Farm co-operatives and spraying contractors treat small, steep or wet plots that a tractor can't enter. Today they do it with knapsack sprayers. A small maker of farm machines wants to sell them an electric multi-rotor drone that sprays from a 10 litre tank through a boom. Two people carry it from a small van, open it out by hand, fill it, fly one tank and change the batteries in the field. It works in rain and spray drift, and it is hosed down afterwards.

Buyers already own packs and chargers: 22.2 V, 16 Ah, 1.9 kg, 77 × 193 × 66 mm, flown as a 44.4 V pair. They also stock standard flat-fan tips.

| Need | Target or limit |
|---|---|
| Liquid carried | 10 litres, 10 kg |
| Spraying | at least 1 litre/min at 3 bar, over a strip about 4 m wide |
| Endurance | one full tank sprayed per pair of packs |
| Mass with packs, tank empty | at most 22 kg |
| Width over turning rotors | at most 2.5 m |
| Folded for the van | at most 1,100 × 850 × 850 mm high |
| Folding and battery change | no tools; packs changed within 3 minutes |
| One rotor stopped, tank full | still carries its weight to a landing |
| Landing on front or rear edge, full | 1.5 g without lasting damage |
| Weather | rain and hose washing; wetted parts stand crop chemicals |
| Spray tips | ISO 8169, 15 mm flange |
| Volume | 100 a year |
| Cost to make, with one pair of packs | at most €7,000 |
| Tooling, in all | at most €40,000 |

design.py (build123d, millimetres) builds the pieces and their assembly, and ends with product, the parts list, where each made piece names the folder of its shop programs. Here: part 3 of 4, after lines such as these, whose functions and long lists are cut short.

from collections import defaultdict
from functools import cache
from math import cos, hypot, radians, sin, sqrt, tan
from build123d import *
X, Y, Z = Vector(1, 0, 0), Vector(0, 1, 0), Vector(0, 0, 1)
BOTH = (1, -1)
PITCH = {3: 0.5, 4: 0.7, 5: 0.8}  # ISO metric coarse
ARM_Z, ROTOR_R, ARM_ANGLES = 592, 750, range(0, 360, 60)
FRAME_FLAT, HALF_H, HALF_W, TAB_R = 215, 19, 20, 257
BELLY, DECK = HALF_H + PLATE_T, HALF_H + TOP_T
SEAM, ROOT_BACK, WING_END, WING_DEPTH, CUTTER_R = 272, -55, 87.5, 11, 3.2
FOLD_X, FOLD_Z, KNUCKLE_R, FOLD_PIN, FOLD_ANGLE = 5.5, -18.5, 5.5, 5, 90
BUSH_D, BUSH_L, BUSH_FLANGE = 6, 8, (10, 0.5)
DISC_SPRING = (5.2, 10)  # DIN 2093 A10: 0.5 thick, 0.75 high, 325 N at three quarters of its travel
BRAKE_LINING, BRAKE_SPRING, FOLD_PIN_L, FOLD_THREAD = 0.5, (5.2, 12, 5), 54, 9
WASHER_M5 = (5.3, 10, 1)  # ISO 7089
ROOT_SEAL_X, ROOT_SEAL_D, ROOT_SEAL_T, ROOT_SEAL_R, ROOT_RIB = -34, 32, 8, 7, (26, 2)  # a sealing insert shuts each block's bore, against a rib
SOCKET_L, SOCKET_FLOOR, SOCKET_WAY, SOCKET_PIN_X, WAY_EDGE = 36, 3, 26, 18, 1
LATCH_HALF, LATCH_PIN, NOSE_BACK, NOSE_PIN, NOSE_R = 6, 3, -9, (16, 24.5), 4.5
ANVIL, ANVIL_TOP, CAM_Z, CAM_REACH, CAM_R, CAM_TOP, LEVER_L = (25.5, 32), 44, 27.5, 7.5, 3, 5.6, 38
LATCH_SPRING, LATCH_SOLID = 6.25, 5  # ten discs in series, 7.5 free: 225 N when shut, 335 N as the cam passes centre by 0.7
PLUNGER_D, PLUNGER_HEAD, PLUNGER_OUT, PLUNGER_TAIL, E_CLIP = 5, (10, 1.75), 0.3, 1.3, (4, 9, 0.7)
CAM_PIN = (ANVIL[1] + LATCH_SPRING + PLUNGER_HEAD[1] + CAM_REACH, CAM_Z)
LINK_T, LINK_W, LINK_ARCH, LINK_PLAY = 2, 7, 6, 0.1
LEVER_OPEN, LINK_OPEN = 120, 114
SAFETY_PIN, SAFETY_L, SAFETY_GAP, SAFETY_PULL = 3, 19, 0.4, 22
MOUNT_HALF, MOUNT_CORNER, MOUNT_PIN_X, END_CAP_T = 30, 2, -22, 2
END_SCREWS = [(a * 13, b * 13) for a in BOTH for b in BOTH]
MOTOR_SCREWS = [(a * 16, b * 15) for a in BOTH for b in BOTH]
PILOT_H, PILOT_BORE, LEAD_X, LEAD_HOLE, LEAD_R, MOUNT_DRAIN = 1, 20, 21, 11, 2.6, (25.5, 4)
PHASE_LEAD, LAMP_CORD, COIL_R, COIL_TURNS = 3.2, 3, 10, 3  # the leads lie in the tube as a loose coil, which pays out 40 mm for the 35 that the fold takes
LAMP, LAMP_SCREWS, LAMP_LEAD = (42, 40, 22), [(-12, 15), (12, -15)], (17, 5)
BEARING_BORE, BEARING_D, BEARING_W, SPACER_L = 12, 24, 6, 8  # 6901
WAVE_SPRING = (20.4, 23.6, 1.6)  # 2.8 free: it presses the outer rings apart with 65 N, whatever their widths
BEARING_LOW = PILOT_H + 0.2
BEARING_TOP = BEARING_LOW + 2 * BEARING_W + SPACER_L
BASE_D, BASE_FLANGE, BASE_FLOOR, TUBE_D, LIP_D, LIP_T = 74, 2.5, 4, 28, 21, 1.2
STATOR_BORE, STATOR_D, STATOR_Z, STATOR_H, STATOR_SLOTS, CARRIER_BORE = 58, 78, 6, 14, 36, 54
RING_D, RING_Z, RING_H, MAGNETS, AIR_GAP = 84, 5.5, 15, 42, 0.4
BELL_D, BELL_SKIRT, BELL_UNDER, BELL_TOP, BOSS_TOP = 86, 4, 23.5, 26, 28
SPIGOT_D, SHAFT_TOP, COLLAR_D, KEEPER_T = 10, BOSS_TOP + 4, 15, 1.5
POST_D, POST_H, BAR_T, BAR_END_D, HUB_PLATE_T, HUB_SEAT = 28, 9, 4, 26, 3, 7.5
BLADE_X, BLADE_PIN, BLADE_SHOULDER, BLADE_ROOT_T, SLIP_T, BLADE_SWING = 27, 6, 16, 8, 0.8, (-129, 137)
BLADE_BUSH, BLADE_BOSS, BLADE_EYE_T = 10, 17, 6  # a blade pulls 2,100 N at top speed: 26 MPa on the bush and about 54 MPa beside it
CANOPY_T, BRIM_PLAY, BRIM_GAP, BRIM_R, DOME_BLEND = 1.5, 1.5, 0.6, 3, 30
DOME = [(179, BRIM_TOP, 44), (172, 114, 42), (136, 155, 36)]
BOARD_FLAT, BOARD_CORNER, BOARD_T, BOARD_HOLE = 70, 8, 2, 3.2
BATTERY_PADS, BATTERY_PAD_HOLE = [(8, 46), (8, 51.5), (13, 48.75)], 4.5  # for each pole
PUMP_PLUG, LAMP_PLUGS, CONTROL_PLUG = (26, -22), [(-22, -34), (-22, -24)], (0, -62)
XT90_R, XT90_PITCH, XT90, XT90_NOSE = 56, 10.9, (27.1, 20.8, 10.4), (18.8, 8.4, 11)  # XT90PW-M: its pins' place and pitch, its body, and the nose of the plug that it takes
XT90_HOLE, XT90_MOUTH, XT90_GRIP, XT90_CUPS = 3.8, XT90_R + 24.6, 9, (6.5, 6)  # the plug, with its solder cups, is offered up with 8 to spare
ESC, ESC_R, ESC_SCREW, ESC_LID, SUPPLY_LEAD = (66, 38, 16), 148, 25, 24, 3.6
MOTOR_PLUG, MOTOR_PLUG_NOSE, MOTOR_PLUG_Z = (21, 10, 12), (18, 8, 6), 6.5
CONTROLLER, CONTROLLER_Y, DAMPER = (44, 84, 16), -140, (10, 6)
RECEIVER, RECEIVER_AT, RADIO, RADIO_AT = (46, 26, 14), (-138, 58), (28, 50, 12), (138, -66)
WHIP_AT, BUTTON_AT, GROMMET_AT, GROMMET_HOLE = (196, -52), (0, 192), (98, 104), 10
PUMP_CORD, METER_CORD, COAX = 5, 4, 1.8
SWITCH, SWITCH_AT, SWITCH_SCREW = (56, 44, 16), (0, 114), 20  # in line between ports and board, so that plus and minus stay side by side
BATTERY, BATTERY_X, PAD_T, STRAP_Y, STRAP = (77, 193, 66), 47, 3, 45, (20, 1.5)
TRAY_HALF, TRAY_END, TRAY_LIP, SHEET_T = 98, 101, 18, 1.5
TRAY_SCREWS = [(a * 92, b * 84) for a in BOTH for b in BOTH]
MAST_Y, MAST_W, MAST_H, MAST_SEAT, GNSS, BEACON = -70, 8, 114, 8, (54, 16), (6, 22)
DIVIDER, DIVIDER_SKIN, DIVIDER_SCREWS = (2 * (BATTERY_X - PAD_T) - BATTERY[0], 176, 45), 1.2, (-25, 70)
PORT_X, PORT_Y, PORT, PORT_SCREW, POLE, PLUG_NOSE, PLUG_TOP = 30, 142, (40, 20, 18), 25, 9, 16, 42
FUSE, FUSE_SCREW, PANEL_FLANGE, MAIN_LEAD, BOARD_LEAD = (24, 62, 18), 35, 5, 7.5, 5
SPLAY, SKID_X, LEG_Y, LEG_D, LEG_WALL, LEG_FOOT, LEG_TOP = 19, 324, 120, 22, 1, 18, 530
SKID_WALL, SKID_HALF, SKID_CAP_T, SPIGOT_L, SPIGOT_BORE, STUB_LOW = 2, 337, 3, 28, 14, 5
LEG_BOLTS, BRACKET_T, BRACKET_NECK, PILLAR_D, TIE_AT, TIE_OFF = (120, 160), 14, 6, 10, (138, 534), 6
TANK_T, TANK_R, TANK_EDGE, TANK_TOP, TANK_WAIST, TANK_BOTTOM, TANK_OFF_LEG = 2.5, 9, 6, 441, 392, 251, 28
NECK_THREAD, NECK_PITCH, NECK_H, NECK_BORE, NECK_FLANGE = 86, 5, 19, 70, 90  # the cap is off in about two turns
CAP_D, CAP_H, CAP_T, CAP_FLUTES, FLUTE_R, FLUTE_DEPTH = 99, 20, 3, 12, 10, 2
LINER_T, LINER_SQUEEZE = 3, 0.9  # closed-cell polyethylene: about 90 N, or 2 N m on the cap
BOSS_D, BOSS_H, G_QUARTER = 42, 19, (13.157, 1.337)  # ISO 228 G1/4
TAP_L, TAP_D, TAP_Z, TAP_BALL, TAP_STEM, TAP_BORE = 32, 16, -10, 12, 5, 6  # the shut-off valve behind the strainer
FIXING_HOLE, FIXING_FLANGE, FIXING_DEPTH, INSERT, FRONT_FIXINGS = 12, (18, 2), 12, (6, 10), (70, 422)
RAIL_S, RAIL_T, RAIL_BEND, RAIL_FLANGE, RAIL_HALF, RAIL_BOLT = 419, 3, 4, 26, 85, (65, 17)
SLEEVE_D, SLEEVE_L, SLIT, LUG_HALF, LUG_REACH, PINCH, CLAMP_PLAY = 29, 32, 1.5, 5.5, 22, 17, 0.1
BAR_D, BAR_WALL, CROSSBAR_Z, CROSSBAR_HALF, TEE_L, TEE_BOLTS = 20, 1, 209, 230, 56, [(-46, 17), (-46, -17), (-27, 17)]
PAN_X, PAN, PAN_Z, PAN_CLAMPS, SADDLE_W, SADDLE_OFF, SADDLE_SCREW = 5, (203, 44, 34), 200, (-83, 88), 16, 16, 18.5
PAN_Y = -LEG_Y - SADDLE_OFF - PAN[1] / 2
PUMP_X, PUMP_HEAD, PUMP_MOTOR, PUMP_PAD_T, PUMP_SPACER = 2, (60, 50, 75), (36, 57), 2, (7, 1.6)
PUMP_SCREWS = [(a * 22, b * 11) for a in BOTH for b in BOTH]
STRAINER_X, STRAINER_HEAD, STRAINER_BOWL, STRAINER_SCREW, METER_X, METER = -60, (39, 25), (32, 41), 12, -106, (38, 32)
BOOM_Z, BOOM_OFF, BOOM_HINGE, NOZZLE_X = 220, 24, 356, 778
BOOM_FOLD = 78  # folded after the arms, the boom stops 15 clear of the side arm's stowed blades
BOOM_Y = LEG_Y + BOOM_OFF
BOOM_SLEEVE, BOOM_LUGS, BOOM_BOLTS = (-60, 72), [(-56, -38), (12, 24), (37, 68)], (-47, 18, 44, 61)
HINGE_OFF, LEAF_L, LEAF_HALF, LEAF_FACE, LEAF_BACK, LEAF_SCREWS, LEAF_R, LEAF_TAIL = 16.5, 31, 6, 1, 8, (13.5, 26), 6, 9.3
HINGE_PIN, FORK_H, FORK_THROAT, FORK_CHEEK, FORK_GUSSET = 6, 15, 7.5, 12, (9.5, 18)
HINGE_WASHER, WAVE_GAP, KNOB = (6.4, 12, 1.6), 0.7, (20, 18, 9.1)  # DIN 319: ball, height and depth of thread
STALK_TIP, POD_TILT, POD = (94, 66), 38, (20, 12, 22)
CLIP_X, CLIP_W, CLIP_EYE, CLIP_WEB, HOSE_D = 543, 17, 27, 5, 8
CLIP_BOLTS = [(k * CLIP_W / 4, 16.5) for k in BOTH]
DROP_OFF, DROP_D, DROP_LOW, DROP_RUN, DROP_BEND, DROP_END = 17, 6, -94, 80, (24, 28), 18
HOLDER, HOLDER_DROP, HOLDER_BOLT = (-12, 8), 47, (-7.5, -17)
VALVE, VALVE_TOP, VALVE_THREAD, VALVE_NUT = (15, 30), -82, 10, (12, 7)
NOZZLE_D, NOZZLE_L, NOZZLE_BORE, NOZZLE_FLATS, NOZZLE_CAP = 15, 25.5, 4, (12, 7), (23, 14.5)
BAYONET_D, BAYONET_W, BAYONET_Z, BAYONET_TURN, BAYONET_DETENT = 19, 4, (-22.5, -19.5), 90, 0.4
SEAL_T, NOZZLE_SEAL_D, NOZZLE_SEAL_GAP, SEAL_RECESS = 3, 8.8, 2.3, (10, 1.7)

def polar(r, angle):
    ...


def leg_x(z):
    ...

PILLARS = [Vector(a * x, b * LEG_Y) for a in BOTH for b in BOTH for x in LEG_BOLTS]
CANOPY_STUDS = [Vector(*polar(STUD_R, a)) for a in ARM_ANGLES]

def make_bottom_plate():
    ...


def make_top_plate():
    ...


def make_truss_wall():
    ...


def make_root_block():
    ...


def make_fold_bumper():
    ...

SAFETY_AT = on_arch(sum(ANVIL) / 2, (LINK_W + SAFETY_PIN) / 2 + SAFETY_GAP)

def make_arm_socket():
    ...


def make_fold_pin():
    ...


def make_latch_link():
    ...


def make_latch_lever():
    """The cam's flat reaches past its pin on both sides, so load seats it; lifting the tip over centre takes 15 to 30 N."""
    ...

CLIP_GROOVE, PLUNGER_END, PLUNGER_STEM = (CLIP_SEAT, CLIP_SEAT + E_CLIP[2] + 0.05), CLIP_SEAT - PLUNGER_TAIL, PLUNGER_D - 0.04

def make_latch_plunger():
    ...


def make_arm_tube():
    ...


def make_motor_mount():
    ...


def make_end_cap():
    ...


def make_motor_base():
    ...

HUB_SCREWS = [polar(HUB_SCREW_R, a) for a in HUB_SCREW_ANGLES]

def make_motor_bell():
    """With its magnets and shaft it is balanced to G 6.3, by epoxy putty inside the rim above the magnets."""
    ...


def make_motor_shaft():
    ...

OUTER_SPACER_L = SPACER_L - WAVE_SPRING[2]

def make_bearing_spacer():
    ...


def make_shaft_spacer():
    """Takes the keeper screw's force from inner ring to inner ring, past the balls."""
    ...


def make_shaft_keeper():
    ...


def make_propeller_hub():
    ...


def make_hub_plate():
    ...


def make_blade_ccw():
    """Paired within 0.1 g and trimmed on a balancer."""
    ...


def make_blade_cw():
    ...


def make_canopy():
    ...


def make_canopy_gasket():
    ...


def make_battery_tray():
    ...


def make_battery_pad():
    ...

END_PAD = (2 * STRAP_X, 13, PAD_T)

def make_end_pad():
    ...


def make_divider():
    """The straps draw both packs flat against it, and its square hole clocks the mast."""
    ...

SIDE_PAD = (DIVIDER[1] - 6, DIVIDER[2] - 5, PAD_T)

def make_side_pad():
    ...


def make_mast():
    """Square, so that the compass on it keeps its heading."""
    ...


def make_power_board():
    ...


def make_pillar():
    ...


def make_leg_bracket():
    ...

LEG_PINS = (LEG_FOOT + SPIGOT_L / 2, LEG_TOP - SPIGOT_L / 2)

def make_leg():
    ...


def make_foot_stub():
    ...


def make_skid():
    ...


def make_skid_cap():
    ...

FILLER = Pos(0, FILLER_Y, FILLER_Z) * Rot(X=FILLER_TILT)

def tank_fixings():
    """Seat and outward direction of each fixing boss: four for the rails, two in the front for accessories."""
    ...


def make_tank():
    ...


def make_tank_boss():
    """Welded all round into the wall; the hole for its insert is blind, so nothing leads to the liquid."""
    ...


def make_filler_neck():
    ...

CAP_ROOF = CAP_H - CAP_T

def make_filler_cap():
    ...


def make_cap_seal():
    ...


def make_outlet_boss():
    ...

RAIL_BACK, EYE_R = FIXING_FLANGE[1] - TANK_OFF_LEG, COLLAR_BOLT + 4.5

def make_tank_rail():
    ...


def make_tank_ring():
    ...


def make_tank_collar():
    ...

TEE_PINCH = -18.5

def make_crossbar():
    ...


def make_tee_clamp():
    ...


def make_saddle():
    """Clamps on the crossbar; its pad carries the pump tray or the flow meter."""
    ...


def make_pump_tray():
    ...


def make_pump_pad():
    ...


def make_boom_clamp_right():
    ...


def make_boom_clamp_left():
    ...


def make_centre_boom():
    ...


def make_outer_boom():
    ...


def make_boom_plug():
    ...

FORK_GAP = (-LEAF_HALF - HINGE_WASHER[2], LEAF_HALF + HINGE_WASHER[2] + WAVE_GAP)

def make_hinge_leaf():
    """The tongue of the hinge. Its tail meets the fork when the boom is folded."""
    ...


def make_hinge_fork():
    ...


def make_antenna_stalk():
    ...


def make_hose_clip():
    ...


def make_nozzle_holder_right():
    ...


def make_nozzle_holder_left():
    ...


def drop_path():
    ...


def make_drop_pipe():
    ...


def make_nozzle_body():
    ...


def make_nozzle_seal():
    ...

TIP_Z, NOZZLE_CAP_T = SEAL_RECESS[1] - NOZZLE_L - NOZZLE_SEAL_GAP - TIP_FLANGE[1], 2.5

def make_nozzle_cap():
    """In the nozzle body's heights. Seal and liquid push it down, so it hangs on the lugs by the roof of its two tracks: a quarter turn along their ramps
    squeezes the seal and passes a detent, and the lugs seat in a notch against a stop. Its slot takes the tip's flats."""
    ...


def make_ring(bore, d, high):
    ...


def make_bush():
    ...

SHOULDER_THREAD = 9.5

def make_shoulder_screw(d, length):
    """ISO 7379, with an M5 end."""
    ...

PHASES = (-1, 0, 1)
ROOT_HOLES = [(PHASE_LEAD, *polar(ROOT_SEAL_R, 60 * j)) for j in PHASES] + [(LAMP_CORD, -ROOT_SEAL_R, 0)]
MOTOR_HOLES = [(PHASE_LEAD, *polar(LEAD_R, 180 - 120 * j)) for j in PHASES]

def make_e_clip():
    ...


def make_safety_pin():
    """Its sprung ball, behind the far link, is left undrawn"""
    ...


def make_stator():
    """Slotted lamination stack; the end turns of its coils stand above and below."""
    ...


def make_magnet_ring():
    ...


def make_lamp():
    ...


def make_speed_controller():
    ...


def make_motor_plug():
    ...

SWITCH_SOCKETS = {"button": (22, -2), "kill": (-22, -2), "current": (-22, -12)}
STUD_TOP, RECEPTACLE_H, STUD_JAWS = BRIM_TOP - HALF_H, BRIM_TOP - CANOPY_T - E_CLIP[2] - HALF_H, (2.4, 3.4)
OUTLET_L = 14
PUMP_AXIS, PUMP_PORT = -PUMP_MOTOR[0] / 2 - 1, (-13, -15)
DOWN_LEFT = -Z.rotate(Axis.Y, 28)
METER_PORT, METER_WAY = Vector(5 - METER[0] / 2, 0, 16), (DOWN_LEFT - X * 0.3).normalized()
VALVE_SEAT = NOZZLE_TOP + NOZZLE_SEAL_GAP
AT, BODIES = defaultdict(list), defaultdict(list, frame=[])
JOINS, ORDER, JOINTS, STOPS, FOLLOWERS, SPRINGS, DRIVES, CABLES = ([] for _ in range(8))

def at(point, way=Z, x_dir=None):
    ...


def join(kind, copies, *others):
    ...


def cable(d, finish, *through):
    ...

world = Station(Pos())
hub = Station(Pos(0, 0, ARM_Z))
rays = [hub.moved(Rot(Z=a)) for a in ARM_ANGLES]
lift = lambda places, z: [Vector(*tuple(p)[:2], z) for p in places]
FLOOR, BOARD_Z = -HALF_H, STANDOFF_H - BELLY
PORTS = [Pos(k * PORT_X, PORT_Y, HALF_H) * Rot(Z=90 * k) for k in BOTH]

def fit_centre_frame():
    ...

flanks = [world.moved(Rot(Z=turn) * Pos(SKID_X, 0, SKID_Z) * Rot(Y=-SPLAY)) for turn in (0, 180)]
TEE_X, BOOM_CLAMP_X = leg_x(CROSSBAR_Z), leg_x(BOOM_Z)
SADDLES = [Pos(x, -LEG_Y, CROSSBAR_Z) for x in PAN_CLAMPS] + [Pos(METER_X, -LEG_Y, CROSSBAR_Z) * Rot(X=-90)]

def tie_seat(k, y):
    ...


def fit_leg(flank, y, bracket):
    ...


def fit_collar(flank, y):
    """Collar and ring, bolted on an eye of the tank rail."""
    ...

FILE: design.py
def fit_landing_gear():
    legs, tees = {}, {}
    for k, flank in zip(BOTH, flanks):
        brackets = {y: flank.put("Leg bracket", Pos(0, y, LEG_TOP), -Z) for y in (k * LEG_Y, -k * LEG_Y)}
        hub.drive("Button screw M5x50", [p + Z * DECK for p in PILLARS if p.X * k > 0], Z, 60)
        for y, bracket in brackets.items():
            join("press", tie_seat(k, k * y).put("Cable tie", way=Y, travel=15), bracket)  # its stem has fir-tree barbs
        rear = legs[k, k * LEG_Y] = fit_leg(flank, k * LEG_Y, brackets[k * LEG_Y])
        rail = flank.aside(f"tank rail {k}")
        rail.put("Tank rail", Pos(Z=RAIL_S))
        collars = {y: fit_collar(rail, y) for y in brackets}
        flank.step([f"@tank rail {k}"], -Z, LEG_TOP)
        clamp = world.put(f"Boom clamp {'right' if k > 0 else 'left'}", Pos(k * BOOM_CLAMP_X, LEG_Y, BOOM_Z), flank.way(-Z), 300)
        join("clamp", clamp, rear)
        world.moved(Pos(k * BOOM_CLAMP_X, LEG_Y, BOOM_Z) * Rot(Y=-k * SPLAY)).bolt("Cap screw M4x20", 4, [(k * LUG_HALF, 3 - LUG_REACH, 0)], k * X, 2 * LUG_HALF)
        tee_place = Pos(k * TEE_X, -LEG_Y, CROSSBAR_Z) * Rot(Z=90 - 90 * k)
        if k < 0:
            tees[k] = world.put("Tee clamp", tee_place, -X)
        front = legs[k, -k * LEG_Y] = fit_leg(flank, -k * LEG_Y, brackets[-k * LEG_Y])
        if k > 0:
            tees[k] = world.put("Tee clamp", tee_place, flank.way(-Z), 300)
            bar = world.put("Crossbar", at((0, -LEG_Y, CROSSBAR_Z), X), -X)
            for place in (SADDLES[1], SADDLES[0], SADDLES[2]):
                join("clamp", world.put("Saddle", place, -X, 2 * CROSSBAR_HALF), bar)
                world.moved(place).bolt("Cap screw M3x16", 3, [(0, PINCH, LUG_HALF)], Z, 2 * LUG_HALF)
        join("clamp", tees[k], front, bar)
        tee = world.moved(tee_place)
        tee.bolt("Cap screw M3x16", 3, [(x, -k * LUG_HALF, z) for x, z in TEE_BOLTS], -k * Y, 2 * LUG_HALF)
        tee.bolt("Button screw M3x35", 3, [(TEE_PINCH, -k * SLEEVE_D / 2, 0)], -k * Y, SLEEVE_D)
        weldment = flank.aside(f"skid {k}")
        skid = weldment.put("Skid", Rot(X=90))
        stubs = {y: weldment.put("Foot stub", Pos(Y=y)) for y in brackets}
        join("weld", list(stubs.values()), skid)  # TIG, left as welded and sized for half its yield (115 MPa): the full craft on both skids' tips gives 54 MPa at the seam
        for end in BOTH:
            join("glue", weldment.put("Skid cap", at((0, end * SKID_HALF, 0), end * Y), end * Y), skid)
        flank.step([f"@skid {k}"], -Z, 60)
        for y in brackets:
            join("clamp", collars[y], legs[k, y])
            flank.bolt("Button screw M4x30", 4, [(0, y - k * LEG_D / 2, LEG_PINS[0])], -k * Y, LEG_D)  # with the skid off, every clamp slides off its leg


CAP_LIFT = NECK_H + LINER_T - LINER_SQUEEZE - CAP_ROOF
OUTLET_Z = TANK_BOTTOM - BOSS_H


def fit_tank():
    aside = world.aside("tank")
    tank = aside.put("Tank")
    join("weld", aside.moved(FILLER).put("Filler neck"), tank)  # spin welds
    join("weld", aside.put("Outlet boss", Pos(Z=TANK_BOTTOM), -Z), tank)
    for seat, out in tank_fixings():
        fixing = aside.moved(at(seat, out))
        boss = fixing.put("Tank boss", travel=30)
        join("weld", boss, tank)
        join("press", fixing.put("Threaded insert", Pos(Z=FIXING_FLANGE[1]), travel=20), boss)  # heat-set
    world.step(["@tank"], -Y, 450)
    for flank in flanks:
        flank.drive("Button screw M5x12", [(RAIL_BACK + RAIL_T, k * RAIL_BOLT[0], RAIL_S + RAIL_BOLT[1]) for k in BOTH], X)
    world.put("Outlet fitting", Pos(Z=OUTLET_Z), -Z, 30)
    filler = world.moved(FILLER * Pos(Z=CAP_LIFT), "filler cap")
    lid = filler.aside("filler cap")
    cap = lid.put("Filler cap")
    lid.put("Cap seal", Pos(Z=CAP_ROOF - LINER_T), -Z, 30)
    join("snap", lid.put("Tank vent", Pos(Z=CAP_H), -Z), cap)
    filler.step(["@filler cap"], Z, 30)
    JOINTS.append({"name": "filler cap", "type": "screw", "on": "frame", "moves": "filler cap", "at": filler.point((0, 0, 0)), "axis": filler.way(Z),
                   "pitch": NECK_PITCH, "range": [0, 900], "comes_out": True, "holds_by": ["Cap seal-1", "Filler neck-1"]})


pump = world.moved(Pos(PUMP_X, PAN_Y, PAN_Z - PUMP_SPACER[1]))
strainer = world.moved(Pos(STRAINER_X, PAN_Y, PAN_Z))
meter = world.moved(Pos(METER_X, SADDLE_SCREW - LEG_Y, CROSSBAR_Z + SADDLE_OFF))
tap = strainer.moved(at((0, STRAINER_HEAD[0] / 2 + 9, -10), -Y, X))
SPLITTER = (0, METER[0] / 2 + 11, METER_PORT.Z)

def fit_pump():
    aside = world.aside("pump tray")
    tray = aside.put("Pump tray", Pos(PAN_X, PAN_Y, PAN_Z))
    backs = [Vector(x, -LEG_Y - SADDLE_OFF, CROSSBAR_Z + SADDLE_SCREW) for x in PAN_CLAMPS]
    join("press", aside.drive("Clinch nut M4", [p - Y * SHEET_T for p in backs], -Y, 10), tray)
    unit = pump.moved(steps=aside.steps)
    unit.put("Pump pad", way=-Z)
    unit.drive("Pump spacer", lift(PUMP_SCREWS, PUMP_SPACER[1]), -Z)
    unit.step([unit.copy("Pump"), unit.moved(body="pump rotor").copy("Pump rotor", Pos(Z=PUMP_AXIS))], -Z, 60)
    unit.drive("Cap screw M4x10", lift(PUMP_SCREWS, PUMP_SPACER[1] + SHEET_T), Z, 50)
    bowl = strainer.moved(steps=aside.steps)
    bowl.step([bowl.copy("Strainer head"), bowl.copy("Strainer bowl", Pos(Z=-STRAINER_HEAD[1]))], -Z, 60)
    bowl.drive("Button screw M4x8", [(k * STRAINER_SCREW, 0, SHEET_T) for k in BOTH], Z, 50)
    world.step(["@pump tray"], -Y, 120)
    world.drive("Cap screw M4x10", [p + Y * 6 for p in backs], Y, 15)
    valve = [tap.copy("Tank valve"), tap.moved(body="tank valve").copy("Valve lever", Pos(Z=TAP_Z))]
    tap.step(valve, -Z, 30)
    join("press", valve[0], "Strainer head-1")  # push-in collet
    tap.hinge("tank valve", "frame", "tank valve", (0, 0, TAP_Z), -X, range=[0, 90], holds_by=valve)  # shut to clean the strainer; pulled out of it, valve and hose drain the tank
    sensor = meter.put("Flow meter", way=Z, travel=10)
    meter.drive("Button screw M4x12", [(0, 0, -6)], -Z, 15)
    join("press", meter.put("Hose splitter", Pos(*SPLITTER), Y, 15), sensor)  # push-in collet, which lets go when its ring is pressed
    pump.hinge("pump", "frame", "pump rotor", (0, 0, PUMP_AXIS), X)
    DRIVES.append({"joint": "pump", "by": ["Pump-1", "Pump rotor-1"], "rated": 0.1, "peak": 0.25, "speed": 18000})


HANDS = {1: "right", -1: "left"}
boom = world.moved(Pos(0, BOOM_Y, BOOM_Z))
COUPLER_AT = at(drop_path() @ 1, drop_path() % 1)
drop = lambda k: Pos(k * NOZZLE_X, DROP_OFF, DROP_LOW) * Rot(Z=90 - 90 * k)
CLIP_TURN = {1: -90, -1: 0}


def fit_leaf(station, pipe, k, outward):
    """Plug, magnet, leaf and screws at a tube's end. k: the side of the craft; outward: 1 on the outer tube, -1 on the centre one."""
    s = k * outward
    plug = station.put("Boom plug", at((k * BOOM_HINGE, 0, 0), s * X, s * Z * -1), -s * X, 40)
    join("glue", [pipe, station.put("Boom magnet", at((k * BOOM_HINGE + s * 0.1, 0, 0), s * X), -s * X, 15)], plug)
    leaf = station.put("Hinge leaf" if outward > 0 else "Hinge fork", Pos(k * BOOM_HINGE, -HINGE_OFF, 0) * Rot(Y=180 * (s > 0)), -Y, 20)
    station.drive("Button screw M4x16", [(k * BOOM_HINGE + s * x, LEAF_FACE - HINGE_OFF, 0) for x in LEAF_SCREWS], -Y)
    return plug, leaf


def fit_nozzle(valve, pipe, hand):
    join("crimp", valve.put("Check valve", way=-Z, travel=20), pipe)  # compression ferrule
    seat = valve.moved(Pos(Z=-VALVE[1]))
    seat.put("Nozzle seal", Pos(Z=VALVE_SEAT - SEAL_T), -Z, 20)
    body = seat.put("Nozzle body", way=-Z, travel=20)
    seat.put("Nozzle seal", Pos(Z=SEAL_RECESS[1] - NOZZLE_L - SEAL_T), -Z, 20)
    aside = seat.aside(f"nozzle cap {hand}")
    join("snap", aside.put("Nozzle cap"), body)  # bayonet
    aside.put("Nozzle tip", Pos(Z=TIP_Z), travel=20)
    seat.step([f"@nozzle cap {hand}"], -Z, 20, turn={"at": seat.point((0, 0, 0)), "axis": seat.way(-Z), "angle": BAYONET_TURN})


def fit_boom():
    centre = boom.put("Centre boom", at((0, 0, 0), X, -Z), X, 2 * BOOM_HINGE)
    for k, hand in HANDS.items():
        join("clamp", f"Boom clamp {hand}-1", centre)
        clamp = boom.moved(Pos(X=k * BOOM_CLAMP_X))
        stalk = clamp.put("Antenna stalk", Pos(Y=LUG_HALF + SHEET_T / 2) * Rot(Z=90 - 90 * k) * Rot(X=90), Y)
        clamp.bolt("Cap screw M3x16", 3, [(k * x, LUG_HALF, PINCH) for x in BOOM_BOLTS[:2]], Y, 2 * LUG_HALF)
        clamp.bolt("Cap screw M3x20", 3, [(k * x, LUG_HALF + SHEET_T, PINCH) for x in BOOM_BOLTS[2:]], Y, 2 * LUG_HALF + SHEET_T)
        tip = clamp.moved(Pos(Y=LUG_HALF + SHEET_T / 2) * Rot(Z=90 - 90 * k) * Pos(STALK_TIP[0], 0, STALK_TIP[1]) * Rot(Y=POD_TILT))
        join("glue", tip.put("Antenna pod", travel=20), stalk)
        inner_plug, inner_leaf = fit_leaf(boom, centre, k, -1)
        name = f"boom {hand}"
        outer = boom.moved(body=name).aside(name)
        pipe = outer.put("Outer boom", at((k * BOOM_HINGE, 0, 0), k * X, -k * Z))
        plug, leaf = fit_leaf(outer, pipe, k, 1)
        clip = outer.moved(Pos(X=k * CLIP_X) * Rot(X=CLIP_TURN[k]))
        join("clamp", clip.put("Hose clip", way=k * X, travel=260), pipe)
        clip.bolt("Button screw M3x12", 3, [(x, -CLIP_WEB / 2, z) for x, z in CLIP_BOLTS], -Y, CLIP_WEB)
        holder = outer.put(f"Nozzle holder {hand}", Pos(X=k * NOZZLE_X), k * X, 30)
        join("clamp", holder, pipe)
        outer.bolt("Cap screw M3x16", 3, [(k * (NOZZLE_X + HOLDER_BOLT[0]), -LUG_HALF, HOLDER_BOLT[1])], -Y, 2 * LUG_HALF)
        line = outer.moved(drop(k))
        down = line.put("Drop pipe", travel=110)
        join("glue", down, holder)
        join("press", line.moved(COUPLER_AT).put("Hose coupler", travel=15), down)  # push-in collet
        fit_nozzle(line.moved(Pos(Z=VALVE_TOP - DROP_LOW)), down, hand)
        pin = boom.moved(Pos(k * BOOM_HINGE, -HINGE_OFF, 0))
        boom.step([f"@{name}"], k * X, 30)
        gap = pin.moved(Rot(X=90 - 90 * k))
        gap.put("Friction washer", Pos(Z=LEAF_HALF), -k * Y, 15)
        gap.put("Wave washer", Pos(Z=LEAF_HALF + HINGE_WASHER[2]), -k * Y, 15)
        washer = gap.put("Friction washer", Pos(Z=FORK_GAP[0]), -k * Y, 15)
        pin.drive("Hinge pin", [(0, 0, FORK_H)], Z, 45)
        pin.put("Washer M5", Pos(Z=-FORK_H - WASHER_M5[2]), -Z, 15)
        pin.put("Ball knob", Pos(Z=-FORK_H - WASHER_M5[2]), -Z, 15)  # tight on the pin's shoulder, with 8.5 of thread in its 9.1
        # The wave washer's friction gives 0.5 N m, and the magnets in the plugs add 0.65 N m when straight, against 0.3 N m from wind and lean
        pin.hinge(name, "frame", name, (0, 0, 0), -k * Z, range=[0, BOOM_FOLD], holds_by=[washer, leaf])
        STOPS.extend([{"joint": name, "at": 0, "between": [plug, inner_plug]}, {"joint": name, "at": BOOM_FOLD, "between": [leaf, inner_leaf]}])


def fit_bearing(fixed, spun, base, z):
    outer, inner = fixed.copy("Bearing outer ring", Pos(Z=z)), spun.copy("Bearing inner ring", Pos(Z=z))
    fixed.step([outer, inner], -Z, 30)
    join("glue", outer, base)  # retaining compound, which cures once the keeper has set the preload
    return inner


def fit_motor(seat, n):
    fixed = seat.aside(f"motor {n}")
    spun = fixed.moved(body=f"rotor {n}")
    base = fixed.put("Motor base")
    under = BEARING_TOP - BEARING_W
    upper = fit_bearing(fixed, spun, base, under)
    stator = fixed.put("Stator", Pos(Z=STATOR_Z))
    join("glue", stator, base)
    rotor = spun.aside(f"bell {n}")
    bell = rotor.put("Motor bell")
    ring = rotor.put("Magnet ring", Pos(Z=RING_Z), -Z)
    shaft = rotor.put("Motor shaft", way=-Z)
    join("glue", ring, bell)
    spun.step([f"@bell {n}"], Z, 40)  # a sleeve in the base's open bore backs the upper inner ring, so that no force passes the balls
    fixed.put("Bearing spacer", Pos(Z=under - OUTER_SPACER_L), -Z, 30)
    fixed.put("Preload spring", Pos(Z=under - SPACER_L), -Z, 30)
    spun.put("Shaft spacer", Pos(Z=under - SPACER_L), -Z, 30)
    lower = fit_bearing(fixed, spun, base, BEARING_LOW)  # pressed on by its inner ring, with the shaft's top on the anvil
    join("press", shaft, bell, upper, lower)
    spun.put("Shaft keeper", Pos(Z=BEARING_LOW - KEEPER_T), -Z, 20)
    spun.drive("Button screw M4x8", [(0, 0, BEARING_LOW - KEEPER_T)], -Z)
    seat.step([f"@motor {n}"], Z, 40)
    seat.drive("Cap screw M4x10", lift(MOTOR_SCREWS, BASE_FLOOR), Z, 40)
    seat.hinge(f"rotor {n}", f"arm {n}", f"rotor {n}", (0, 0, BOSS_TOP), Z if n % 2 else -Z)
    # The 78 x 14 stack bears 16.5 kPa in its gap for good. 130 rpm/V is 0.0735 N m/A: 30 A rated, 41 A peak.
    # With cables, hoses and a full tank (29 kg) it hovers at 3,580 rpm and 1.7 N m, and pulls up at 0.3 g with 2.2.
    # 4,700 rpm takes 2.95 N m and 39 V of the 40 that the loaded packs give, and lifts 1.73 times that weight; four rotors lift 1.15 times.
    DRIVES.append({"joint": f"rotor {n}", "by": [stator, ring], "rated": 2.2, "peak": 3.0, "speed": 28200})


def fit_propeller(seat, n):
    top = POST_H + BAR_T
    aside = seat.aside(f"propeller {n}")
    aside.put("Propeller hub")
    aside.drive("Shoulder screw", [(k * BLADE_X, 0, POST_H) for k in BOTH], -Z)
    for k, letter in zip(BOTH, "ab"):
        name = f"blade {n}{letter}"
        pivot = aside.moved(Pos(k * BLADE_X, 0, top) * Rot(Z=90 - 90 * k))
        pivot.put("Blade washer", travel=25)
        loose = pivot.moved(Pos(Z=SLIP_T), name).aside(name)
        blade = loose.put("Blade CCW" if n % 2 else "Blade CW", Pos(Z=BLADE_ROOT_T / 2))
        join("glue", loose.put("Blade bush", travel=20), blade)
        pivot.step([f"@{name}"], Z, 40)
        washer = pivot.put("Blade washer", Pos(Z=SLIP_T + BLADE_ROOT_T), travel=25)
        pivot.hinge(name, f"rotor {n}", name, (0, 0, 0), Z, range=list(BLADE_SWING) if n % 2 else [-a for a in BLADE_SWING[::-1]], holds_by=[washer, blade])
    plate = top + BLADE_ROOT_T + 2 * SLIP_T
    aside.put("Hub plate", Pos(Z=plate), travel=25)
    aside.drive("Locknut M5", [(k * BLADE_X, 0, plate + HUB_PLATE_T) for k in BOTH])  # set on the bench, where the propeller is also balanced
    seat.step([f"@propeller {n}"], Z, 30)
    seat.drive("Cap screw M3x12", lift(HUB_SCREWS, HUB_SEAT), Z, 40)
    seat.drive("Cap screw M4x16", [(0, 0, top)], Z, 40)  # carries the lift; the four screws round it carry the torque


def stowed(n, angle=85):
    """Both blades swung in along the arm."""
    return {f"blade {n}a": angle, f"blade {n}b": -angle}


def fit_plunger(seam, n):
    name, head = f"plunger {n}", (ANVIL[1] + LATCH_SPRING, 0, CAM_Z)
    anvil = (ANVIL[1], 0, CAM_Z)
    moving = seam.moved(at(head, X, -Z), name)
    spring = seam.put("Latch spring", at(anvil, X), X, 20)
    plunger = moving.put("Latch plunger", travel=25)
    clip = moving.put("E-clip", Pos(Z=CLIP_GROOVE[1] - E_CLIP[2]), -X, 20)
    join("snap", clip, plunger)
    SPRINGS.append({"copy": spring, "from": [seam.body, seam.point(anvil)], "to": [name, seam.point(head)]})
    seam.slide(name, seam.body, head, X, range=[LATCH_SOLID - LATCH_SPRING, PLUNGER_OUT])
    return plunger


def fit_latch(seam, n, socket, plunger):
    nose, cam, safety = (Vector(x, 0, z) for x, z in (NOSE_PIN, CAM_PIN, SAFETY_AT))
    links = seam.moved(body=f"latch link {n}")
    aside = links.aside(f"latch {n}")
    reach = LATCH_HALF + LINK_PLAY + LINK_T
    first = aside.put("Latch link", Pos(nose + Y * reach) * Rot(X=90))
    pins = aside.drive("Dowel 3x16", [p + Y * 8 for p in (nose, cam)], -Y)
    lever = aside.moved(body=f"latch lever {n}").put("Latch lever", Pos(cam) * Rot(X=90), -Y)
    links.step([f"@latch {n}"], Y, 30)
    join("press", pins, first, links.put("Latch link", Pos(nose - Y * (reach - LINK_T)) * Rot(X=90), -Y, 20))
    seam.moved(body=f"safety pin {n}").put("Safety pin", at(safety - Y * (reach + 0.2), -Y, X), -Y, SAFETY_PULL)  # lies over both links, so that they cannot leave the anvil
    free = {f"safety pin {n}": SAFETY_PULL, f"latch lever {n}": 90}
    seam.slide(f"safety pin {n}", seam.body, safety, -Y, range=[0, SAFETY_PULL], comes_out=True)
    seam.hinge(f"latch link {n}", "frame", f"latch link {n}", nose, -Y, range=[0, LINK_OPEN], after=free, holds_by="hand")
    seam.hinge(f"latch lever {n}", f"latch link {n}", f"latch lever {n}", cam, -Y, range=[0, LEVER_OPEN], holds_by=[lever, plunger])
    # The latch holds the spread arm. The brake on its pin keeps the folded one on its bumper up to a tilt of 45 degrees.
    seam.hinge(f"fold {n}", "frame", f"arm {n}", (FOLD_X, 0, FOLD_Z), Y, range=[0, FOLD_ANGLE], after={**free, f"latch link {n}": 60, **stowed(n)}, holds_by=[lever, plunger])
    STOPS.extend({"joint": f"fold {n}", "at": angle, "between": [socket, f"{stop}-{n}"]} for angle, stop in ((0, "Root block"), (FOLD_ANGLE, "Fold bumper")))
    STOPS.append({"joint": f"latch link {n}", "at": 0, "between": [first, socket]})
    STOPS.append({"joint": f"latch lever {n}", "at": 0, "between": [lever, f"Arm tube-{n}"]})
    FOLLOWERS.append({"joint": f"plunger {n}", "between": [plunger, lever], "toward": 1})


def fit_fold_pin(seam, socket):
    axle = seam.moved(at((FOLD_X, HALF_W, FOLD_Z), Y))
    join("press", axle.put("Fold pin", Pos(Z=-2 * HALF_W), travel=FOLD_PIN_L), socket)  # with retaining compound, against the springs' pull
    springs = BRAKE_LINING + WASHER_M5[2]
    axle.put("Brake washer", travel=20)
    axle.put("Washer M5", Pos(Z=BRAKE_LINING), travel=20)
    axle.put("Brake spring", Pos(Z=springs), travel=20)
    axle.drive("Locknut M5", [(0, 0, springs + BRAKE_SPRING[2])], Z, 15)  # set to 3 N m of friction


def fit_arm(ray, n):
    seam = ray.moved(Pos(X=SEAM), f"arm {n}")
    aside = seam.aside(f"arm {n}")
    socket = aside.put("Arm socket")
    plunger = fit_plunger(aside, n)
    pipe = aside.put("Arm tube", at((SOCKET_FLOOR, 0, 0), X, Z), X)
    end = aside.moved(Pos(X=ROTOR_R - SEAM))
    mount = end.put("Motor mount", way=X)
    join("glue", pipe, socket, mount)
    join("press", aside.drive("Dowel 4x36", [(SOCKET_PIN_X, 0, -18)], Z, 50), socket)
    join("press", end.drive("Dowel 4x36", [(MOUNT_PIN_X, 0, -18)], Z, 50), mount)
    join("press", end.put("Lead bush", Pos(LEAD_X, 0, HALF_H - BASE_FLOOR), travel=10), mount)
    fit_motor(end.moved(Pos(Z=HALF_H)), n)
    end.put("End cap", at((MOUNT_HALF, 0, 0), X, Y), X)
    end.drive("Button screw M3x8", [(MOUNT_HALF + END_CAP_T, y, z) for y, z in END_SCREWS], X)
    if n in LIT_ARMS:
        join("press", end.put("Lamp bush", Pos(LAMP_LEAD[0], 0, -HALF_H), -Z, 10), mount)
        end.put("Navigation lamp", Pos(Z=-HALF_H), -Z)
        end.drive("Button screw M3x12", lift(LAMP_SCREWS, -HALF_H - 6), -Z, 40)
    seal = ray.put("Lamp root seal" if n in LIT_ARMS else "Root seal", at((SEAM + ROOT_SEAL_X, 0, 0), X, Y), X, 60)  # it comes on the arm's leads
    join("press", seal, f"Root block-{n}")
    seam.step([f"@arm {n}"], X, 60)
    fit_fold_pin(seam, socket)
    fit_latch(seam, n, socket, plunger)
    plug = ray.put("Motor plug", at((ESC_R + ESC[0] / 2, 0, FLOOR + MOTOR_PLUG_Z), X, Y), X, path=[[7 * c for c in ray.way(X)], [0, 0, 60]])
    join("press", plug, f"Speed controller-{n}")  # held by its sprung contacts, and pulled by hand
    fit_propeller(ray.moved(Pos(ROTOR_R, 0, HALF_H + BOSS_TOP) * Rot(Z=90), f"rotor {n}"), n)


LIT_ARMS = (1, 4)
PACK_Z = DECK + SHEET_T + PAD_T
GNSS_Z = DECK + SHEET_T + MAST_H - MAST_SEAT


def fit_batteries_and_canopy():
    aside = hub.aside("battery tray")
    tray = aside.put("Battery tray", Pos(Z=DECK))
    mast = aside.put("Mast", Pos(0, MAST_Y, DECK + SHEET_T))
    aside.drive("Button screw M4x8", [(0, MAST_Y, DECK)], -Z)
    divider = aside.put("Divider", Pos(Z=DECK + SHEET_T), travel=MAST_H + 10)
    aside.drive("Tapping screw", [(0, y, DECK) for y in DIVIDER_SCREWS], -Z)
    for k in BOTH:
        join("glue", aside.put("Side pad", at((k * DIVIDER[0] / 2, 0, PACK_Z + SIDE_PAD[1] / 2 + 1), k * X, Y), k * X, 10), divider)
        join("glue", aside.put("Battery pad", Pos(k * BATTERY_X, 0, DECK + SHEET_T)), tray)
        join("glue", aside.put("End pad", at((0, k * (TRAY_END - SHEET_T), DECK + TRAY_LIP - END_PAD[1] / 2), -k * Y, X), -k * Y, 10), tray)
    hub.step(["@battery tray"], Z, 60)
    hub.drive("Button screw M3x6", lift(TRAY_SCREWS, DECK + SHEET_T))
    packs = [hub.put("Battery", Pos(k * BATTERY_X, 0, PACK_Z), path=[[0, 0, 20], [k * 100, 0, 0]]) for k in BOTH]
    for k in BOTH:
        join("tie", hub.put("Battery strap", Pos(0, k * STRAP_Y, DECK), in_place="threaded"), *packs)  # closed by hook and loop
    for n, place in enumerate(PORTS, 1):
        join("press", hub.put("Battery plug", place), f"Battery port-{n}")  # held by its sprung contacts, and pulled by hand
    join("glue", hub.put("Satellite receiver", Pos(0, MAST_Y, GNSS_Z)), mast)
    lid = hub.aside("canopy")
    canopy = lid.put("Canopy")
    join("snap", lid.put("Beacon grommet", Pos(0, MAST_Y, DOME[2][1] - CANOPY_T), travel=10), canopy)
    for n, (stud, p) in enumerate(zip(lid.drive("Canopy stud", lift(CANOPY_STUDS, HALF_H), Z, 15), CANOPY_STUDS), 1):
        keeper = lid.moved(at(p + Z * (HALF_H + RECEPTACLE_H), Z, p))
        join("snap", stud, keeper.put("E-clip", way=-X, travel=9), f"Stud receptacle-{n}")
    hub.step(["@canopy"], Z, 180)


fit_centre_frame()
fit_landing_gear()
fit_tank()
fit_pump()
fit_boom()
for number, ray in enumerate(rays, 1):
    fit_arm(ray, number)
fit_batteries_and_canopy()

# Supply and wiring
#   44.4 V, 100 A in hover with a full tank and 235 A peak: two 6S packs in series through 250 A plugs and a 250 A slow fuse -> 6 AWG pair -> 250 A main switch
#     -> three 10 AWG leads a pole, tied as one loom -> power board. Plus and minus stay side by side, so that they put only 1 uT across the compass in hover.
#     -> XT90 plugs, 12 AWG pairs -> six 60 A speed controllers -> MR60 plugs, three 14 AWG phase leads through each arm -> stator (41 A peak, sensorless, electric braking)
#     -> 3.15 A fuse and MOSFET on the board -> two-core cable down the right front leg -> pump motor (1 A, pulsed to the flow that the meter counts)
#     -> a 1 A fuse for each navigation lamp, so that a short there leaves all else running
#     The board's four fuses break 1,500 A DC; the packs drive 900 A at most through one.
#   5 V, 3 A (1 A used): 2 A fuse and converter on the power board -> flight controller alone, which feeds
#     satellite receiver, control receiver (two antenna leads), telemetry radio (one) and flow meter (cable down the left front leg)
#   Signals: flight controller -> throttle pair to each speed controller, pump gate on the board; pack voltage comes back on the same lead.
#     The main switch reports the pack current, by which the flight controller counts the charge and takes the rest of the stray field off the compass.
#   Stop: the main switch conducts only while the latching button at the rear rim is in, so packs and canopy are changed with the bus dead.
#     From outside the rotors, the pilot's kill channel trips it straight from the receiver, past the flight controller; it stays off until the button is pressed anew.
#   The packs are taken out and charged off the craft.
#   Phase and lamp leads cross each fold in a braided sleeve, which is left undrawn
#   Signal, lamp and pump leads have several cores, and end in keyed plugs; each is drawn as one strand up to its socket
# Liquid, 1.2 litres a minute at 3 bar: tank -> shut-off valve -> strainer -> pump -> flow meter -> Y piece -> drop pipes -> anti-drip valves -> tips

CONTROLLER_SOCKETS = [(x, y) for y in (32, 16, -16, -32) for x in (-13, 0, 13)] + [(0, 0)]
FLOWS, SPRAY_BAR = [], 4
BOARD_TOP, LOOM_Z = BOARD_Z + BOARD_T, 13
HOSE, RED, BLACK = "#dde2e8 plastic", "red rubber", "black rubber"


def run(station, start, *points, end=None):
    """Way points, each with the direction between its neighbours; start and end are the first and last directions."""
    p = [Vector(q) for q in points]
    ways = [(b - a).normalized() + (c - b).normalized() for a, b, c in zip(p, p[1:], p[2:])]
    return [station.via(q, way) for q, way in zip(p, [start or p[1] - p[0], *ways, end or p[-1] - p[-2]])]


def controller_socket(k):
    x, y = CONTROLLER_SOCKETS[k]
    return hub.via((x, CONTROLLER_Y + y, FLOOR + DAMPER[1] + CONTROLLER[2] - 3), -Z)


def to_controller(k, heading):
    """The last bend of a signal lead, down into its socket."""
    x, y = CONTROLLER_SOCKETS[k]
    heading = Vector(heading).normalized()
    return [hub.via(Vector(x, CONTROLLER_Y + y, LOOM_Z) - heading * 11, heading), controller_socket(k)]


def along_arm(ray, arm, seal_hole, angle):
    """Through a hole of the root seal, over the fold, and in a loose coil from one cross pin to the other."""
    first, last, steps = SEAM + SOCKET_PIN_X + 12, ROTOR_R + MOUNT_PIN_X - 12, 4 * COIL_TURNS
    twist = radians(360 * COIL_TURNS) * COIL_R / (last - first)
    turns = [(first + (last - first) * i / steps, angle + 90 * i, twist * (0 < i < steps)) for i in range(steps + 1)]
    seal = [ray.via((SEAM + ROOT_SEAL_X + x, *seal_hole[1:]), X) for x in (-2, ROOT_SEAL_T + 2)]
    return seal + [arm.via((x, *polar(COIL_R, a)), (1, *polar(slope, a + 90))) for x, a, slope in turns]


def wire_arms():
    inner, outer, lid = ESC_R - ESC[0] / 2, ESC_R + ESC[0] / 2, FLOOR + ESC[2]
    for n, ray in enumerate(rays, 1):
        arm = ray.moved(body=f"arm {n}")
        for j, colour, root, (_, *motor) in zip(PHASES, (RED, "yellow rubber", BLACK), ROOT_HOLES, MOTOR_HOLES):
            bush = Vector(ROTOR_R + LEAD_X, 0, HALF_H) + Vector(*motor)
            cable(PHASE_LEAD, colour, ray.via((outer + MOTOR_PLUG[2], 6 * j, FLOOR + MOTOR_PLUG_Z), X), *along_arm(ray, arm, root, 20 * j),
                  arm.via((ROTOR_R - 12, 6 + 2.6 * j, 2.6 * j - 2), (1, -0.3, -0.1)), arm.via((ROTOR_R + 6, 3.5 * j, -3), X), arm.via(bush - Z * 5, Z), arm.via(bush + Z * 5, Z),
                  arm.via((ROTOR_R + STATOR_BORE / 2, 3.5 * j, HALF_H + STATOR_Z + 11), (1, 0, 0.6)))
        for k, colour in zip(BOTH, (BLACK, RED)):  # seen outward along the arm, the socket's minus pin is on the left and its plus pin on the right
            y = k * XT90_PITCH / 2  # the arch lets the plug be drawn and lifted
            cable(SUPPLY_LEAD, colour, ray.via((inner + 18, y, lid), Z), ray.via((inner + 6, y, lid + 12), -X), ray.via((XT90_MOUTH + XT90_GRIP + XT90_CUPS[1], y, BOARD_TOP + XT90[2] / 2), -X))
        socket = (2, 1, 0, 3, 4, 5)[n - 1]
        over = Vector(inner - 10, 14, LOOM_Z - 3).rotate(Axis.Z, ARM_ANGLES[n - 1])
        heading = Vector(CONTROLLER_SOCKETS[socket][0], CONTROLLER_Y + CONTROLLER_SOCKETS[socket][1], over.Z) - over
        cable(1.6, "white rubber", ray.via((inner, 14, lid - 7), -X), ray.via((inner - 10, 14, lid + 3), Z), hub.via(over + heading.normalized() * 10, heading), *to_controller(socket, heading))
        if n in LIT_ARMS:
            plug = (*LAMP_PLUGS[LIT_ARMS.index(n)], BOARD_TOP + 6)
            cable(LAMP_CORD, BLACK, hub.via(plug, Z), ray.via((inner - 40, -14, LOOM_Z - 2), X), ray.via((outer + 4, -10, 6), X), *along_arm(ray, arm, ROOT_HOLES[-1], 180),
                  arm.via((ROTOR_R + 4, -6, -6), X), arm.via((ROTOR_R + LAMP_LEAD[0], 0, 5 - HALF_H), -Z), arm.via((ROTOR_R + LAMP_LEAD[0], 0, -HALF_H), -Z))


def wire_mains():
    sy = SWITCH_AT[1]
    under, lid = HALF_H - PANEL_FLANGE - MAIN_LEAD / 2, FLOOR + SWITCH[2]
    for k, pole in zip(BOTH, (RED, BLACK)):
        for j, lead in zip(BOTH, (RED, BLACK)):
            y = PORT_Y + j * k * POLE
            cable(MAIN_LEAD, lead, hub.via((k * (PORT_X + POLE * (1 + j * k)), BATTERY[1] / 2, PACK_Z + 60), Y), hub.via((k * PORT_X, y, HALF_H + PLUG_TOP), -Z))
        cable(MAIN_LEAD, RED, *run(hub, None, (k * PORT_X, PORT_Y - POLE, under), (0, PORT_Y + k * 22, under)))
        cable(MAIN_LEAD, pole, *run(hub, None, (k * PORT_X, PORT_Y + POLE, under), (k * 10, sy + (SWITCH[1] + MAIN_LEAD) / 2, FLOOR + SWITCH[2] / 2)))
        for (x, y), (across_loom, high) in zip(BATTERY_PADS, ((0.5, 1.8), (0.5, 0.5), (1.5, 0.5))):
            start = Vector(k * across_loom * (BOARD_LEAD + 1), sy - 16, lid + high * BOARD_LEAD)
            cable(BOARD_LEAD, pole, hub.via(start, -Y), hub.via((start.X, y + 16, start.Z + 3), -Y), hub.via((k * x, y, BOARD_TOP), -Z))


def wire_signals():
    button, kill, current = (Vector(*SWITCH_AT, FLOOR + SWITCH[2] - 3) + Vector(SWITCH_SOCKETS[name]) for name in ("button", "kill", "current"))
    cable(3, BLACK, hub.via((*CONTROL_PLUG, BOARD_TOP + 6), Z), hub.via((6, CONTROL_PLUG[1] - 16, LOOM_Z), -Y), *to_controller(12, -Y))
    cable(3, BLACK, hub.via((0, MAST_Y - GNSS[0] / 2, GNSS_Z + 5), -Y), hub.via((0, -112, GNSS_Z - 15), -Z), hub.via((0, CONTROLLER_Y - 16, DECK + 5), -Z), controller_socket(7))
    (rx, ry), (tx, ty) = RECEIVER_AT, RADIO_AT
    cable(3, BLACK, hub.via((rx, ry - 6, FLOOR + RECEIVER[2] - 3), Z), hub.via((rx + 16, ry - 16, LOOM_Z - 3), (1, -0.8, 0)), hub.via((-50, -50, LOOM_Z + 2), (1, -2, 0)), *to_controller(10, (1, -2, 0)))
    cable(2, BLACK, hub.via((rx, ry + 6, FLOOR + RECEIVER[2] - 3), Z), hub.via((rx + 18, ry + 10, LOOM_Z), (1, 0.3, 0)), hub.via((kill.X - 14, kill.Y - 5, LOOM_Z), (1, 0.4, 0)), hub.via(kill, -Z))
    cable(2, BLACK, hub.via(current, Z), hub.via((current.X - 2, current.Y - 14, LOOM_Z - 2), -Y), hub.via((-24, 0, LOOM_Z + 2), -Y), *to_controller(9, (0.3, -1, 0)))
    cable(3, BLACK, hub.via((tx, ty - 18, FLOOR + RADIO[2] - 3), Z), hub.via((tx - 25, ty - 26, LOOM_Z - 3), (-1, -0.4, 0)), *to_controller(8, (-1, -0.5, 0)))
    cable(COAX, BLACK, hub.via((tx + RADIO[0] / 2, ty + 10, FLOOR + 6), X), hub.via((WHIP_AT[0] - 10, WHIP_AT[1], 2), X), hub.via((*WHIP_AT, 10 - BELLY), -Z))
    for k in BOTH:
        x, y = BUTTON_AT[0] + 2.5 * k, BUTTON_AT[1]
        cable(1.2, RED if k > 0 else BLACK, hub.via((x, y, 16 - BELLY), Z), hub.via((x + 12, y - 2, 4 + k), X), hub.via((42, 160, 4 + k), (0.3, -1, 0)), hub.via((42, 126, 5 + k), (-0.3, -1, 0)),
              hub.via((button.X + 8, button.Y + 2, 5 + k), (-1, -0.4, 0)), hub.via(button + X * k, -Z))


def down_leg(a, b):
    """Through the grommet beside a leg and the tie on its bracket, and down past its tank collar."""
    x, y = a * GROMMET_AT[0], b * GROMMET_AT[1]
    grommet = [hub.via((x, y, FLOOR + 3), -Z), hub.via((x, y, -BELLY - 3), -Z)]
    tie = [tie_seat(a, b * LEG_Y).via((0, TIE_OFF, z), -Z) for z in (4, -4)]
    if b < 0:
        return [*grommet, *tie, world.via((a * 172, -88, 480), (a * 0.55, 0.2, -1)), world.via((a * 203, -84, 405), (a * 0.4, 0, -1))]
    behind = [world.via((a * leg_x(z), LEG_Y + off, z), (a * tan(radians(SPLAY)), 0, -1)) for z, off in ((465, 19), (392, 19), (345, 13), (275, 13))]
    return [*grommet, world.via((a * 102, LEG_Y + 8, 556), (a * 0.5, 1, -0.3)), world.via((a * 124, LEG_Y + 14, 551), (a, 0, -0.4)), *tie, *behind]


def wire_underside():
    gx, gy = GROMMET_AT
    cable(PUMP_CORD, BLACK, hub.via((*PUMP_PLUG, BOARD_TOP + 3), Z), hub.via((PUMP_PLUG[0] + 18, PUMP_PLUG[1] - 18, 11), (1, -1, 0)), hub.via((gx - 14, 14 - gy, 6), (1, -1, -0.3)), *down_leg(1, -1),
          *run(world, (1, 0, -1.6), (236, -90, 345), (254, -95, 295), (246, -97, 250), (200, -98, 226), (150, -99, 218), (120, -104, 194), (108, -128, 166), (88, -150, 146),
               (PUMP_X + PUMP_HEAD[0] / 2, PAN_Y, 137), end=-X))
    x, y = CONTROLLER_SOCKETS[6]
    cable(METER_CORD, BLACK, hub.via((x, CONTROLLER_Y + y, FLOOR + DAMPER[1] + CONTROLLER[2] - 3), Z), hub.via((x - 14, CONTROLLER_Y + y + 6, LOOM_Z), (-1, 0.5, 0)),
          hub.via((16 - gx, -gy - 9, 5), (-1, 0.6, -0.2)), *down_leg(-1, -1)[:-1],
          *run(world, (-0.3, 0, -1), (-198, -84, 425), (-186, -92, 385), (-162, -102, 358), (-124, -104, 320), (METER_X, SADDLE_SCREW - LEG_Y, 285), meter.point((0, 0, METER[1])), end=-Z))
    for k in BOTH:
        foot, tip = BOOM_CLAMP_X + BOOM_LUGS[2][0], BOOM_CLAMP_X + STALK_TIP[0]
        y = BOOM_Y + LUG_HALF - 3
        inside = [hub.via((-gx, gy - 22, 6), X), hub.via((0, 72, LOOM_Z + 3), X), hub.via((gx - 14, gy - 10, 5), (1, 0.7, -0.3))] if k > 0 else [hub.via((-gx - 12, gy - 4, 0), (1, 0.4, 0))]
        cable(COAX, BLACK, hub.via((RECEIVER_AT[0] + k * 8, RECEIVER_AT[1] + RECEIVER[1] / 2, FLOOR + 7), Y), *inside, *down_leg(k, 1),
              world.via((k * (foot - 16), y, BOOM_Z + LUG_REACH + 2), k * X), world.via((k * (foot + 8), y, BOOM_Z + LUG_REACH + 6), (k, 0, 0.8)),
              world.via((k * (tip - 7), y, BOOM_Z + STALK_TIP[1] - 1), (k, 0, 0.8)))


def flow(bar, inlet, outlet, **words):
    """The passage between two hoses."""
    FLOWS.append({"of": "water", "bar": bar, "in": inlet, "out": outlet, "bore": 3, **words})

def lay_hoses():
    px, pz = PUMP_PORT
    flow(0.05, world.point((0, 0, TANK_BOTTOM - 3)), world.point((0, 0, OUTLET_Z - 5)))
    flow(0.05, tap.point((0, 0, 11 - TAP_L)), strainer.point((-35, 0, -19)), open={"tank valve": 0}, shut={"tank valve": 90})
    flow(SPRAY_BAR, pump.point(Vector(px, -PUMP_HEAD[1] / 2 - 11, pz) + DOWN_LEFT * 7), pump.point((px, PUMP_HEAD[1] / 2 + 3, pz - 22)))
    cable(HOSE_D, HOSE, *run(world, -Z, (0, 0, OUTLET_Z - OUTLET_L), (-14, -20, 182), (STRAINER_X + 10, -62, 186), end=(-0.6, -1, 0.2)), tap.via((0, 0, -TAP_L), Z))
    cable(HOSE_D, HOSE, strainer.via((-35, 0, -26), -Z), *run(world, (0, -0.2, -1), (-95, -164, 146), (-72, -184, 116), (-40, -194, 134), end=-DOWN_LEFT),
          pump.via(Vector(px, -PUMP_HEAD[1] / 2 - 11, pz) + DOWN_LEFT * 16, -DOWN_LEFT))
    cable(HOSE_D, HOSE, pump.via((px, PUMP_HEAD[1] / 2 + 12, pz - 22), Y), *run(world, -X, (-45, -88, 156), (-85, -94, 152), (-122, -100, 146), (-147, -101, 172), (-146, -101, 204), end=(0.3, 0, 1)),
          meter.via(METER_PORT + METER_WAY * 18, -METER_WAY))
    fixed = {1: [(-60, 15, 220), (10, 62, 222), (120, 155, 260), (190, 170, 240), (298, 172, 196)], -1: [(-104, 50, 236), (-112, 130, 246), (-170, 172, 226), (-260, 172, 212), (-328, 170, 199)]}
    slack = {1: [(380, 171, 154), (451, 171, 178)], -1: [(-375, 166, 187), (-430, 164, 204), (-490, 160, 234)]}
    arch = {1: [(629, 166, 262), (688, 162, 291), (736, 161, 274)], -1: [(-630, 150, 276), (-697, 157, 301), (-738, 161, 282)]}
    for k, hand in HANDS.items():
        outer = world.moved(body=f"boom {hand}")
        flow(SPRAY_BAR, meter.point(METER_PORT + METER_WAY * 11), meter.point(Vector(SPLITTER) + Vector(7 * k, 18, 0)))
        flow(SPRAY_BAR, boom.moved(drop(k) * COUPLER_AT).point((0, 0, 5)), boom.moved(drop(k)).point((0, 0, VALVE_TOP - DROP_LOW - VALVE[1] - NOZZLE_L + 3)))
        eye = boom.moved(Pos(X=k * CLIP_X) * Rot(X=CLIP_TURN[k]), outer.body)
        cable(HOSE_D, HOSE, meter.via(Vector(SPLITTER) + Vector(7 * k, 26, 0), Y), *run(world, None, *fixed[k]), *run(outer, k * X, *slack[k]), eye.via((0, 0, CLIP_EYE), k * X),
              *run(outer, None, *arch[k]), boom.moved(drop(k) * COUPLER_AT, outer.body).via((0, 0, 11), -Z))


wire_arms()
wire_mains()
wire_signals()
wire_underside()
lay_hoses()


def copies(name, piece):
    return [place * piece for place in AT[name]]


def made(name, material, finish, **words):
    return {name: {"folder": name.lower().replace(" ", "_"), "material": material, "finish": finish, **words}}


def bought(name, what, material=None, finish=None, grams=None, **words):
    return {name: {key: value for key, value in dict(bought=what, material=material, finish=finish, grams=grams, **words).items() if value}}


def thread(male, d, start, end, pitch=None):
    return {"male": male, "d": d, "pitch": pitch or PITCH[d], "from": start, "to": end}


def shoulder_thread(length):
    return [thread(True, 5, (0, 0, -length), (0, 0, -length - SHOULDER_THREAD))]


def each(joint, value):
    return {f"{joint} {n}": value for n in range(1, len(rays) + 1)}


def blades(angle):
    return {name: value for n in range(1, len(rays) + 1) for name, value in stowed(n, angle).items()}


if __name__ == "__main__":
    assembly = Compound(children=[
        *copies("Bottom plate", make_bottom_plate()),  # Bottom plate
        *copies("Top plate", make_top_plate()),  # Top plate
        *copies("Truss wall", make_truss_wall()),  # Truss wall
        *copies("Root block", make_root_block()),  # Root block
        *copies("Fold bumper", make_fold_bumper()),  # Fold bumper
        *copies("Arm socket", make_arm_socket()),  # Arm socket
        *copies("Latch link", make_latch_link()),  # Latch link
        *copies("Latch lever", make_latch_lever()),  # Latch lever
        *copies("Latch plunger", make_latch_plunger()),  # Latch plunger
        *copies("Fold pin", make_fold_pin()),  # Fold pin
        *copies("Arm tube", make_arm_tube()),  # Arm tube
        *copies("Motor mount", make_motor_mount()),  # Motor mount
        *copies("End cap", make_end_cap()),  # End cap
        *copies("Motor base", make_motor_base()),  # Motor base
        *copies("Motor bell", make_motor_bell()),  # Motor bell
        *copies("Motor shaft", make_motor_shaft()),  # Motor shaft
        *copies("Bearing spacer", make_bearing_spacer()),  # Bearing spacer
        *copies("Shaft spacer", make_shaft_spacer()),  # Shaft spacer
        *copies("Shaft keeper", make_shaft_keeper()),  # Shaft keeper
        *copies("Propeller hub", make_propeller_hub()),  # Propeller hub
        *copies("Hub plate", make_hub_plate()),  # Hub plate
        *copies("Blade CCW", make_blade_ccw()),  # Blade CCW
        *copies("Blade CW", make_blade_cw()),  # Blade CW
        *copies("Canopy", make_canopy()),  # Canopy
        *copies("Canopy gasket", make_canopy_gasket()),  # Canopy gasket
        *copies("Battery tray", make_battery_tray()),  # Battery tray
        *copies("Battery pad", make_battery_pad()),  # Battery pad
        *copies("End pad", make_end_pad()),  # End pad
        *copies("Divider", make_divider()),  # Divider
        *copies("Side pad", make_side_pad()),  # Side pad
        *copies("Mast", make_mast()),  # Mast
        *copies("Power board", make_power_board()),  # Power board
        *copies("Pillar", make_pillar()),  # Pillar
        *copies("Leg bracket", make_leg_bracket()),  # Leg bracket
        *copies("Leg", make_leg()),  # Leg
        *copies("Foot stub", make_foot_stub()),  # Foot stub
        *copies("Skid", make_skid()),  # Skid
        *copies("Skid cap", make_skid_cap()),  # Skid cap
        *copies("Tank", make_tank()),  # Tank
        *copies("Filler neck", make_filler_neck()),  # Filler neck
        *copies("Filler cap", make_filler_cap()),  # Filler cap
        *copies("Cap seal", make_cap_seal()),  # Cap seal
        *copies("Outlet boss", make_outlet_boss()),  # Outlet boss
        *copies("Tank boss", make_tank_boss()),  # Tank boss
        *copies("Tank rail", make_tank_rail()),  # Tank rail
        *copies("Tank ring", make_tank_ring()),  # Tank ring
        *copies("Tank collar", make_tank_collar()),  # Tank collar
        *copies("Crossbar", make_crossbar()),  # Crossbar
        *copies("Tee clamp", make_tee_clamp()),  # Tee clamp
        *copies("Saddle", make_saddle()),  # Saddle
        *copies("Pump tray", make_pump_tray()),  # Pump tray
        *copies("Pump pad", make_pump_pad()),  # Pump pad
        *copies("Boom clamp right", make_boom_clamp_right()),  # Boom clamp right
        *copies("Boom clamp left", make_boom_clamp_left()),  # Boom clamp left
        *copies("Centre boom", make_centre_boom()),  # Centre boom
        *copies("Outer boom", make_outer_boom()),  # Outer boom
        *copies("Boom plug", make_boom_plug()),  # Boom plug
        *copies("Hinge leaf", make_hinge_leaf()),  # Hinge leaf
        *copies("Hinge fork", make_hinge_fork()),  # Hinge fork
        *copies("Antenna stalk", make_antenna_stalk()),  # Antenna stalk
        *copies("Hose clip", make_hose_clip()),  # Hose clip
        *copies("Nozzle holder right", make_nozzle_holder_right()),  # Nozzle holder right
        *copies("Nozzle holder left", make_nozzle_holder_left()),  # Nozzle holder left
        *copies("Drop pipe", make_drop_pipe()),  # Drop pipe
        *copies("Nozzle body", make_nozzle_body()),  # Nozzle body
        *copies("Nozzle seal", make_nozzle_seal()),  # Nozzle seal
        *copies("Nozzle cap", make_nozzle_cap()),  # Nozzle cap
        *copies("Fold bush", make_bush()),  # Fold bush
        *copies("Brake washer", make_ring(FOLD_PIN + 0.2, BUSH_FLANGE[0], BRAKE_LINING)),  # Brake washer
        *copies("Brake spring", make_ring(*BRAKE_SPRING)),  # Brake spring
        *copies("Latch spring", make_ring(*DISC_SPRING, LATCH_SPRING)),  # Latch spring
        *copies("E-clip", make_e_clip()),  # E-clip
        *copies("Safety pin", make_safety_pin()),  # Safety pin
        *copies("Shoulder screw", make_shoulder_screw(BLADE_PIN, BLADE_SHOULDER)),  # Shoulder screw
        *copies("Hinge pin", make_shoulder_screw(HINGE_PIN, 2 * FORK_H)),  # Hinge pin
        *copies("Blade washer", make_ring(BLADE_PIN + 0.1, BLADE_BOSS + 1, SLIP_T)),  # Blade washer
        *copies("Blade bush", make_ring(BLADE_PIN + 0.02, BLADE_BUSH, BLADE_ROOT_T)),  # Blade bush
        *copies("Stator", make_stator()),  # Stator
        *copies("Magnet ring", make_magnet_ring()),  # Magnet ring
        *copies("Preload spring", make_ring(*WAVE_SPRING)),  # Preload spring
        *copies("Navigation lamp", make_lamp()),  # Navigation lamp
        *copies("Speed controller", make_speed_controller()),  # Speed controller
        *copies("Motor plug", make_motor_plug()),  # Motor plug
